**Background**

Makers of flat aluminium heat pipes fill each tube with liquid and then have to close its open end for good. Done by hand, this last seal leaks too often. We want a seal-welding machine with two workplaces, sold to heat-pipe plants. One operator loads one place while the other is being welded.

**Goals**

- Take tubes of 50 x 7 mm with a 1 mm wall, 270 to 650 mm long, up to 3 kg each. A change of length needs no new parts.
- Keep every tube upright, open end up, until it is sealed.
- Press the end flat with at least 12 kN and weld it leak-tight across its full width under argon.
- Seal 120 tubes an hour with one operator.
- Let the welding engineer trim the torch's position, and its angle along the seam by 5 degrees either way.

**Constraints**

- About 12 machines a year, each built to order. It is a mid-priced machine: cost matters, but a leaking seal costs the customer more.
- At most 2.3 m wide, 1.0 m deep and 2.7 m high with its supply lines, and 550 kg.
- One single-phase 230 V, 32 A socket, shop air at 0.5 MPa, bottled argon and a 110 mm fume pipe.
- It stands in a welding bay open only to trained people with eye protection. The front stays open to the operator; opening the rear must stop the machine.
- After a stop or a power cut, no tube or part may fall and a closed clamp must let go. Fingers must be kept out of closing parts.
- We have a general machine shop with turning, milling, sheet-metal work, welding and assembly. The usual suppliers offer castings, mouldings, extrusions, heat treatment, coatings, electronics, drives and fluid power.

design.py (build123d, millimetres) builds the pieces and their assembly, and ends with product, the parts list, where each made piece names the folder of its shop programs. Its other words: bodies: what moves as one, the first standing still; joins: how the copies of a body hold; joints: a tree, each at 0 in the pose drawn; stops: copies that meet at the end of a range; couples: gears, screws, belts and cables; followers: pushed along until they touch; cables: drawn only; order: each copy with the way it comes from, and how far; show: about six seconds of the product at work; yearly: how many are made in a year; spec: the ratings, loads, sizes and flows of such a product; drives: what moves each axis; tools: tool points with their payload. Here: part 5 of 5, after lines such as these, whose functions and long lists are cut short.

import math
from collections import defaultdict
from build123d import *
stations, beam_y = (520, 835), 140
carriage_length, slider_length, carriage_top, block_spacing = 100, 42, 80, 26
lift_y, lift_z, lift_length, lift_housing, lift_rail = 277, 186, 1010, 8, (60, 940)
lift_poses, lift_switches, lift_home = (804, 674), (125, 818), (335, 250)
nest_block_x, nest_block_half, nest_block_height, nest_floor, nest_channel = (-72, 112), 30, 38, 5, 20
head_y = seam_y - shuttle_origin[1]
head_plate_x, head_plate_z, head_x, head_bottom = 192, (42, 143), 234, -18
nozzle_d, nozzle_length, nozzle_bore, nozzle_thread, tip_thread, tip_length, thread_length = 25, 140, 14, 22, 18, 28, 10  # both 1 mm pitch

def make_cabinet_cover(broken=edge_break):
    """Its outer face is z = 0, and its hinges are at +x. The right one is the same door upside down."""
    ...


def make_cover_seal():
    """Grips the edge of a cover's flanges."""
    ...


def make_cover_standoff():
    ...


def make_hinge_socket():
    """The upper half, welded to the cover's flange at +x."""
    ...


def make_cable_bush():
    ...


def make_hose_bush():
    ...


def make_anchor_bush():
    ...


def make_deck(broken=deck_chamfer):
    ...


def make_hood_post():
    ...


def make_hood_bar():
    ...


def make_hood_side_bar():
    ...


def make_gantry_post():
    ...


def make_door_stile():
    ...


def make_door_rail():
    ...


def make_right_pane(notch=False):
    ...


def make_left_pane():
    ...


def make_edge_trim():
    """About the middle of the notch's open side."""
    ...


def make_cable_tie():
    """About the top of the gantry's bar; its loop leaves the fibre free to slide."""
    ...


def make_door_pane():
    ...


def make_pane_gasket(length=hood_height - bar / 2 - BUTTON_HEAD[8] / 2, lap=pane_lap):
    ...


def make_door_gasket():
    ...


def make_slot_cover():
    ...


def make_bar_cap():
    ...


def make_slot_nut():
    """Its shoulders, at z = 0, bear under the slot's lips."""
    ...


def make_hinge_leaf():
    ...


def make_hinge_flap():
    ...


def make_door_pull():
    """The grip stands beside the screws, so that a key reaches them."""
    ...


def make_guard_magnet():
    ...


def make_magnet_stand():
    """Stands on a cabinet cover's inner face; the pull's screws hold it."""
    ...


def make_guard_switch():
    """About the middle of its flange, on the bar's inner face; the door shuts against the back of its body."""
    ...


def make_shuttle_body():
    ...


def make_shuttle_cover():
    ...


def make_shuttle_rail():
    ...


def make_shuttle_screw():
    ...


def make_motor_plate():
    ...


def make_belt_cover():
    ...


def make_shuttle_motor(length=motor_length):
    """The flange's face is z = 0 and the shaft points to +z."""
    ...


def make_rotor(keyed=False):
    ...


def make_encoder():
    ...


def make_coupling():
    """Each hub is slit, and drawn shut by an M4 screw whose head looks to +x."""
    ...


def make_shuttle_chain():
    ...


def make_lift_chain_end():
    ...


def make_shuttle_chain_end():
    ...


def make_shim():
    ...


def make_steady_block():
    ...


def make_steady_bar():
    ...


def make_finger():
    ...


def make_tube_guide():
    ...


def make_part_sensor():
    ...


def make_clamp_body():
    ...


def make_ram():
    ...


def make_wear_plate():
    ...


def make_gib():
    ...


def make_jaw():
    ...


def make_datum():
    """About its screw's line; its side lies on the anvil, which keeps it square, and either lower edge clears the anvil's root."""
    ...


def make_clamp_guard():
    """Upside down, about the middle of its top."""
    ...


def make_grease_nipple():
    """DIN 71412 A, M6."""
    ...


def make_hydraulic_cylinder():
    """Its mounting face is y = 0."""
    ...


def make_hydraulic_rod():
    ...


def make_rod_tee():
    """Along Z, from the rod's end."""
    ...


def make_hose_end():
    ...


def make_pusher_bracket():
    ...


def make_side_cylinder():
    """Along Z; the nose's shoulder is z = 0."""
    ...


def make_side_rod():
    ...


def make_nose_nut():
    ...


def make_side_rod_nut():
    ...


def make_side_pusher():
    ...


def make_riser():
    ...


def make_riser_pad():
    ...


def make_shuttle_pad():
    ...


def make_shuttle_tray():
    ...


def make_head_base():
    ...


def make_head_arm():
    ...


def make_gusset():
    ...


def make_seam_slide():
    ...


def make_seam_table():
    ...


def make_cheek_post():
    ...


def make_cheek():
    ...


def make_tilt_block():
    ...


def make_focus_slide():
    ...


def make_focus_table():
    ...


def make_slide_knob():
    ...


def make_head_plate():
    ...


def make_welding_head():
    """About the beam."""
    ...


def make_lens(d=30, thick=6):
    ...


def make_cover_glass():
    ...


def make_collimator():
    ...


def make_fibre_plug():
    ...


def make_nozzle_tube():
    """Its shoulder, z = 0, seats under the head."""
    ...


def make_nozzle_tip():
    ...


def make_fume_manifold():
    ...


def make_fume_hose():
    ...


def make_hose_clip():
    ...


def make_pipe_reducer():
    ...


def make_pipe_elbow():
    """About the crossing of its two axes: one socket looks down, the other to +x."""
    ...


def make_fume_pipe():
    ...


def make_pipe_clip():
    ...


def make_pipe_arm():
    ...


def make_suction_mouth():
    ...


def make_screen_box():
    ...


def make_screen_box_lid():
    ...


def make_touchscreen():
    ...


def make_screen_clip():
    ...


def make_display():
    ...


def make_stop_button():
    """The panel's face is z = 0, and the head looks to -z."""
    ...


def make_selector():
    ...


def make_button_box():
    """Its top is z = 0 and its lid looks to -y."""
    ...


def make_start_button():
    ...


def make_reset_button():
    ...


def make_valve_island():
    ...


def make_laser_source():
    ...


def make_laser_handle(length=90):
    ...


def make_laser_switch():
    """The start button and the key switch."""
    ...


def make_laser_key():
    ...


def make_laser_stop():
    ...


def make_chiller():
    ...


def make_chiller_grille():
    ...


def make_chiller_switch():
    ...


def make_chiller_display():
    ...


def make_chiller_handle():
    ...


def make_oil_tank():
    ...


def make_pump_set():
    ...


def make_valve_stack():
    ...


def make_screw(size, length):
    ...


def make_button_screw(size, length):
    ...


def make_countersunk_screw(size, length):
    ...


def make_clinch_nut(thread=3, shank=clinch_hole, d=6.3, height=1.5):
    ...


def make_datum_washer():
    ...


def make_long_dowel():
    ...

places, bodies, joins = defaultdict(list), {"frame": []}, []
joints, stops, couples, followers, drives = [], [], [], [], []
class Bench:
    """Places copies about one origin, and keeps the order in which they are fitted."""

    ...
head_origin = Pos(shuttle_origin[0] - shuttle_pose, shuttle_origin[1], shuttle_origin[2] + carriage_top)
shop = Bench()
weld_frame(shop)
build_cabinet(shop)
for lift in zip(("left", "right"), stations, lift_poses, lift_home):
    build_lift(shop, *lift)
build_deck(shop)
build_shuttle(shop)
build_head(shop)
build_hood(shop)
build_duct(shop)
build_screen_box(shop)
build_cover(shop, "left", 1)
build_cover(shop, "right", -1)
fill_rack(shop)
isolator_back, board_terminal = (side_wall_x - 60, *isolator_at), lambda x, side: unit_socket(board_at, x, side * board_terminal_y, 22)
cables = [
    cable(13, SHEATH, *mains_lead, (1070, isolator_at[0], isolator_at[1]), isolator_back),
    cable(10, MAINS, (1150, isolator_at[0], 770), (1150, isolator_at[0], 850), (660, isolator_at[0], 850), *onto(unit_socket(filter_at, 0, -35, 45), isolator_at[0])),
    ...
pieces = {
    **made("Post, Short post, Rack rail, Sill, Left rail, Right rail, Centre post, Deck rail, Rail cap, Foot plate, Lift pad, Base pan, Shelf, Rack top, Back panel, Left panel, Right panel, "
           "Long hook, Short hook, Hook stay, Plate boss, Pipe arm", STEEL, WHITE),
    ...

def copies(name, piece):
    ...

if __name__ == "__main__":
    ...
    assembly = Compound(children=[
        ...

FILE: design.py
        *copies("Anchor bush", make_anchor_bush()),  # Anchor bush
        *copies("Screw M4x20", make_screw(4, 20)),  # Screw M4x20
        *copies("Lift chain end", make_lift_chain_end()),  # Lift chain end
        *copies("Steady block", make_steady_block()),  # Steady block
        *copies("Steady bar", make_steady_bar()),  # Steady bar
        *copies("Finger", make_finger()),  # Finger
        *copies("Shim", make_shim()),  # Shim
        *copies("Belt cover", make_belt_cover()),  # Belt cover
        *copies("Deck", make_deck()),  # Deck
        *copies("Cable bush", make_cable_bush()),  # Cable bush
        *copies("Hose bush", make_hose_bush()),  # Hose bush
        *copies("Clamp body", make_clamp_body()),  # Clamp body
        *copies("Screw M8x30", make_screw(8, 30)),  # Screw M8x30
        *copies("Wear plate", make_wear_plate()),  # Wear plate
        *copies("Screw M4x10", make_screw(4, 10)),  # Screw M4x10
        *copies("Hydraulic cylinder", make_hydraulic_cylinder()),  # Hydraulic cylinder
        *copies("Hydraulic rod", make_hydraulic_rod()),  # Hydraulic rod
        *copies("Rod tee", make_rod_tee()),  # Rod tee
        *copies("Screw M10x80", make_screw(10, 80)),  # Screw M10x80
        *copies("Hose end", make_hose_end()),  # Hose end
        *copies("Ram", make_ram()),  # Ram
        *copies("Gib", make_gib()),  # Gib
        *copies("Datum", make_datum()),  # Datum
        *copies("Datum washer", make_datum_washer()),  # Datum washer
        *copies("Pusher bracket", make_pusher_bracket()),  # Pusher bracket
        *copies("Side cylinder", make_side_cylinder()),  # Side cylinder
        *copies("Side rod", make_side_rod()),  # Side rod
        *copies("Nose nut", make_nose_nut()),  # Nose nut
        *copies("Side rod nut", make_side_rod_nut()),  # Side rod nut
        *copies("Side pusher", make_side_pusher()),  # Side pusher
        *copies("Jaw", make_jaw()),  # Jaw
        *copies("Screw M4x16", make_screw(4, 16)),  # Screw M4x16
        *copies("Clamp guard", make_clamp_guard()),  # Clamp guard
        *copies("Grease nipple", make_grease_nipple()),  # Grease nipple
        *copies("Tube guide", make_tube_guide()),  # Tube guide
        *copies("Screw M4x30", make_screw(4, 30)),  # Screw M4x30
        *copies("Part sensor", make_part_sensor()),  # Part sensor
        *copies("Suction mouth", make_suction_mouth()),  # Suction mouth
        *copies("Hood post", make_hood_post()),  # Hood post
        *copies("Countersunk screw M8x35", make_countersunk_screw(8, 35)),  # Countersunk screw M8x35
        *copies("Valve island", make_valve_island()),  # Valve island
        *copies("Button box", make_button_box()),  # Button box
        *copies("Start button", make_start_button()),  # Start button
        *copies("Reset button", make_reset_button()),  # Reset button
        *copies("Button screw M4x25", make_button_screw(4, 25)),  # Button screw M4x25
        *copies("Button screw M6x25", make_button_screw(6, 25)),  # Button screw M6x25
        *copies("Long dowel", make_long_dowel()),  # Long dowel
        *copies("Button screw M6x30", make_button_screw(6, 30)),  # Button screw M6x30
        *copies("Riser pad", make_riser_pad()),  # Riser pad
        *copies("Riser", make_riser()),  # Riser
        *copies("Screw M8x20", make_screw(8, 20)),  # Screw M8x20
        *copies("Shuttle pad", make_shuttle_pad()),  # Shuttle pad
        *copies("Shuttle body", make_shuttle_body()),  # Shuttle body
        *copies("Shuttle rail", make_shuttle_rail()),  # Shuttle rail
        *copies("Shuttle screw", make_shuttle_screw()),  # Shuttle screw
        *copies("Coupling", make_coupling()),  # Coupling
        *copies("Motor plate", make_motor_plate()),  # Motor plate
        *copies("Shuttle motor", make_shuttle_motor()),  # Shuttle motor
        *copies("Shuttle rotor", make_rotor()),  # Shuttle rotor
        *copies("Shuttle encoder", make_encoder()),  # Shuttle encoder
        *copies("Shuttle cover", make_shuttle_cover()),  # Shuttle cover
        *copies("Shuttle tray", make_shuttle_tray()),  # Shuttle tray
        *copies("Shuttle chain", make_shuttle_chain()),  # Shuttle chain
        *copies("Head base", make_head_base()),  # Head base
        *copies("Head arm", make_head_arm()),  # Head arm
        *copies("Gusset", make_gusset()),  # Gusset
        *copies("Shuttle chain end", make_shuttle_chain_end()),  # Shuttle chain end
        *copies("Seam slide", make_seam_slide()),  # Seam slide
        *copies("Seam table", make_seam_table()),  # Seam table
        *copies("Cheek post", make_cheek_post()),  # Cheek post
        *copies("Welding head", make_welding_head()),  # Welding head
        *copies("Cover glass", make_cover_glass()),  # Cover glass
        *copies("Lens", make_lens()),  # Lens
        *copies("Collimator", make_collimator()),  # Collimator
        *copies("Fibre plug", make_fibre_plug()),  # Fibre plug
        *copies("Nozzle tube", make_nozzle_tube()),  # Nozzle tube
        *copies("Nozzle tip", make_nozzle_tip()),  # Nozzle tip
        *copies("Head plate", make_head_plate()),  # Head plate
        *copies("Focus slide", make_focus_slide()),  # Focus slide
        *copies("Focus table", make_focus_table()),  # Focus table
        *copies("Slide knob", make_slide_knob()),  # Slide knob
        *copies("Tilt block", make_tilt_block()),  # Tilt block
        *copies("Cheek", make_cheek()),  # Cheek
        *copies("Pane gasket", make_pane_gasket()),  # Pane gasket
        *copies("Left pane", make_left_pane()),  # Left pane
        *copies("Edge trim", make_edge_trim()),  # Edge trim
        *copies("Hood side bar", make_hood_side_bar()),  # Hood side bar
        *copies("Button screw M8x20", make_button_screw(8, 20)),  # Button screw M8x20
        *copies("Gantry post", make_gantry_post()),  # Gantry post
        *copies("Right pane", make_right_pane()),  # Right pane
        *copies("Hood bar", make_hood_bar()),  # Hood bar
        *copies("Slot nut", make_slot_nut()),  # Slot nut
        *copies("Cable tie", make_cable_tie()),  # Cable tie
        *copies("Door stile", make_door_stile()),  # Door stile
        *copies("Door rail", make_door_rail()),  # Door rail
        *copies("Door gasket", make_door_gasket()),  # Door gasket
        *copies("Door pane", make_door_pane()),  # Door pane
        *copies("Door pull", make_door_pull()),  # Door pull
        *copies("Guard magnet", make_guard_magnet()),  # Guard magnet
        *copies("Hinge leaf", make_hinge_leaf()),  # Hinge leaf
        *copies("Hinge flap", make_hinge_flap()),  # Hinge flap
        *copies("Guard switch", make_guard_switch()),  # Guard switch
        *copies("Slot cover", make_slot_cover()),  # Slot cover
        *copies("Bar cap", make_bar_cap()),  # Bar cap
        *copies("Fume manifold", make_fume_manifold()),  # Fume manifold
        *copies("Fume hose", make_fume_hose()),  # Fume hose
        *copies("Hose clip", make_hose_clip()),  # Hose clip
        *copies("Pipe reducer", make_pipe_reducer()),  # Pipe reducer
        *copies("Pipe elbow", make_pipe_elbow()),  # Pipe elbow
        *copies("Pipe arm", make_pipe_arm()),  # Pipe arm
        *copies("Pipe clip", make_pipe_clip()),  # Pipe clip
        *copies("Fume pipe", make_fume_pipe()),  # Fume pipe
        *copies("Screen box", make_screen_box()),  # Screen box
        *copies("Button screw M5x10", make_button_screw(5, 10)),  # Button screw M5x10
        *copies("Touchscreen", make_touchscreen()),  # Touchscreen
        *copies("Display", make_display()),  # Display
        *copies("Screen clip", make_screen_clip()),  # Screen clip
        *copies("Stop button", make_stop_button()),  # Stop button
        *copies("Selector", make_selector()),  # Selector
        *copies("Screen box lid", make_screen_box_lid()),  # Screen box lid
        *copies("Clinch nut", make_clinch_nut()),  # Clinch nut
        *copies("Cabinet cover", make_cabinet_cover()),  # Cabinet cover
        *copies("Hinge socket", make_hinge_socket()),  # Hinge socket
        *copies("Cover standoff", make_cover_standoff()),  # Cover standoff
        *copies("Cover seal", make_cover_seal()),  # Cover seal
        *copies("Magnet stand", make_magnet_stand()),  # Magnet stand
        *copies("Button screw M5x16", make_button_screw(5, 16)),  # Button screw M5x16
        *copies("Button screw M5x25", make_button_screw(5, 25)),  # Button screw M5x25
        *copies("Oil tank", make_oil_tank()),  # Oil tank
        *copies("Pump set", make_pump_set()),  # Pump set
        *copies("Valve stack", make_valve_stack()),  # Valve stack
        *copies("Screw M6x12", make_screw(6, 12)),  # Screw M6x12
        *copies("Laser source", make_laser_source()),  # Laser source
        *copies("Laser handle", make_laser_handle()),  # Laser handle
        *copies("Laser stop", make_laser_stop()),  # Laser stop
        *copies("Laser switch", make_laser_switch()),  # Laser switch
        *copies("Laser key", make_laser_key()),  # Laser key
        *copies("Chiller", make_chiller()),  # Chiller
        *copies("Chiller grille", make_chiller_grille()),  # Chiller grille
        *copies("Chiller switch", make_chiller_switch()),  # Chiller switch
        *copies("Chiller display", make_chiller_display()),  # Chiller display
        *copies("Chiller handle", make_chiller_handle()),  # Chiller handle
    ])

product = {
    "name": "Twin-station seal-welding machine",
    "yearly": 12,
    "pieces": pieces,
    "bodies": bodies,
    "joins": joins,
    "joints": joints,
    "stops": stops,
    "couples": couples,
    "followers": followers,
    "drives": drives,
    "tools": [{"on": "Nozzle tip-1", "at": Bench(head_origin).point((head_x, head_y, head_bottom - nozzle_length - tip_length)), "payload_kg": 0},
              *[{"on": f"Nest-{k + 1}", "at": [stations[k], beam_y, lift_z + lift_poses[k] + carriage_length / 2 + 2 * nest_floor], "payload_kg": 3} for k in (0, 1)]],
    "cables": cables,
    "order": shop.steps,
    "show": [{"move": {"left lift": -600, "right lift": -450, "shuttle": -118}, "seconds": 1.2},
             {"move": {"left nest pusher": 3, "right nest pusher": 3}, "seconds": 0.2},
             {"move": {"left lift": 0, "right lift": 130}, "seconds": 1.2},
             {"move": {"left pusher": 10, "right pusher": 10, "left ram": 9, "right ram": 9, "shuttle": -143}, "seconds": 0.5},
             {"move": {"shuttle": -93}, "seconds": 0.7, "steady": True},
             {"move": {"shuttle": 172, "left ram": 0, "left pusher": 0}, "seconds": 0.9},
             {"move": {"shuttle": 222, "left lift": -250}, "seconds": 0.8, "steady": True},
             {"move": {"shuttle": 0, "right ram": 0, "right pusher": 0, "left lift": 0, "right lift": 0, "left nest pusher": 0, "right nest pusher": 0}, "seconds": 1}],
    "spec": {"grams": 485000, "volts": 230, "watts": 5500,
             "flows": [{"of": "argon", "bar": 0.1, "bore": 3, "in": Bench(head_origin).point((head_x + 30, head_y, 0)),
                        "out": Bench(head_origin).point((head_x, head_y, head_bottom - nozzle_length - tip_length + 2))}]},
}
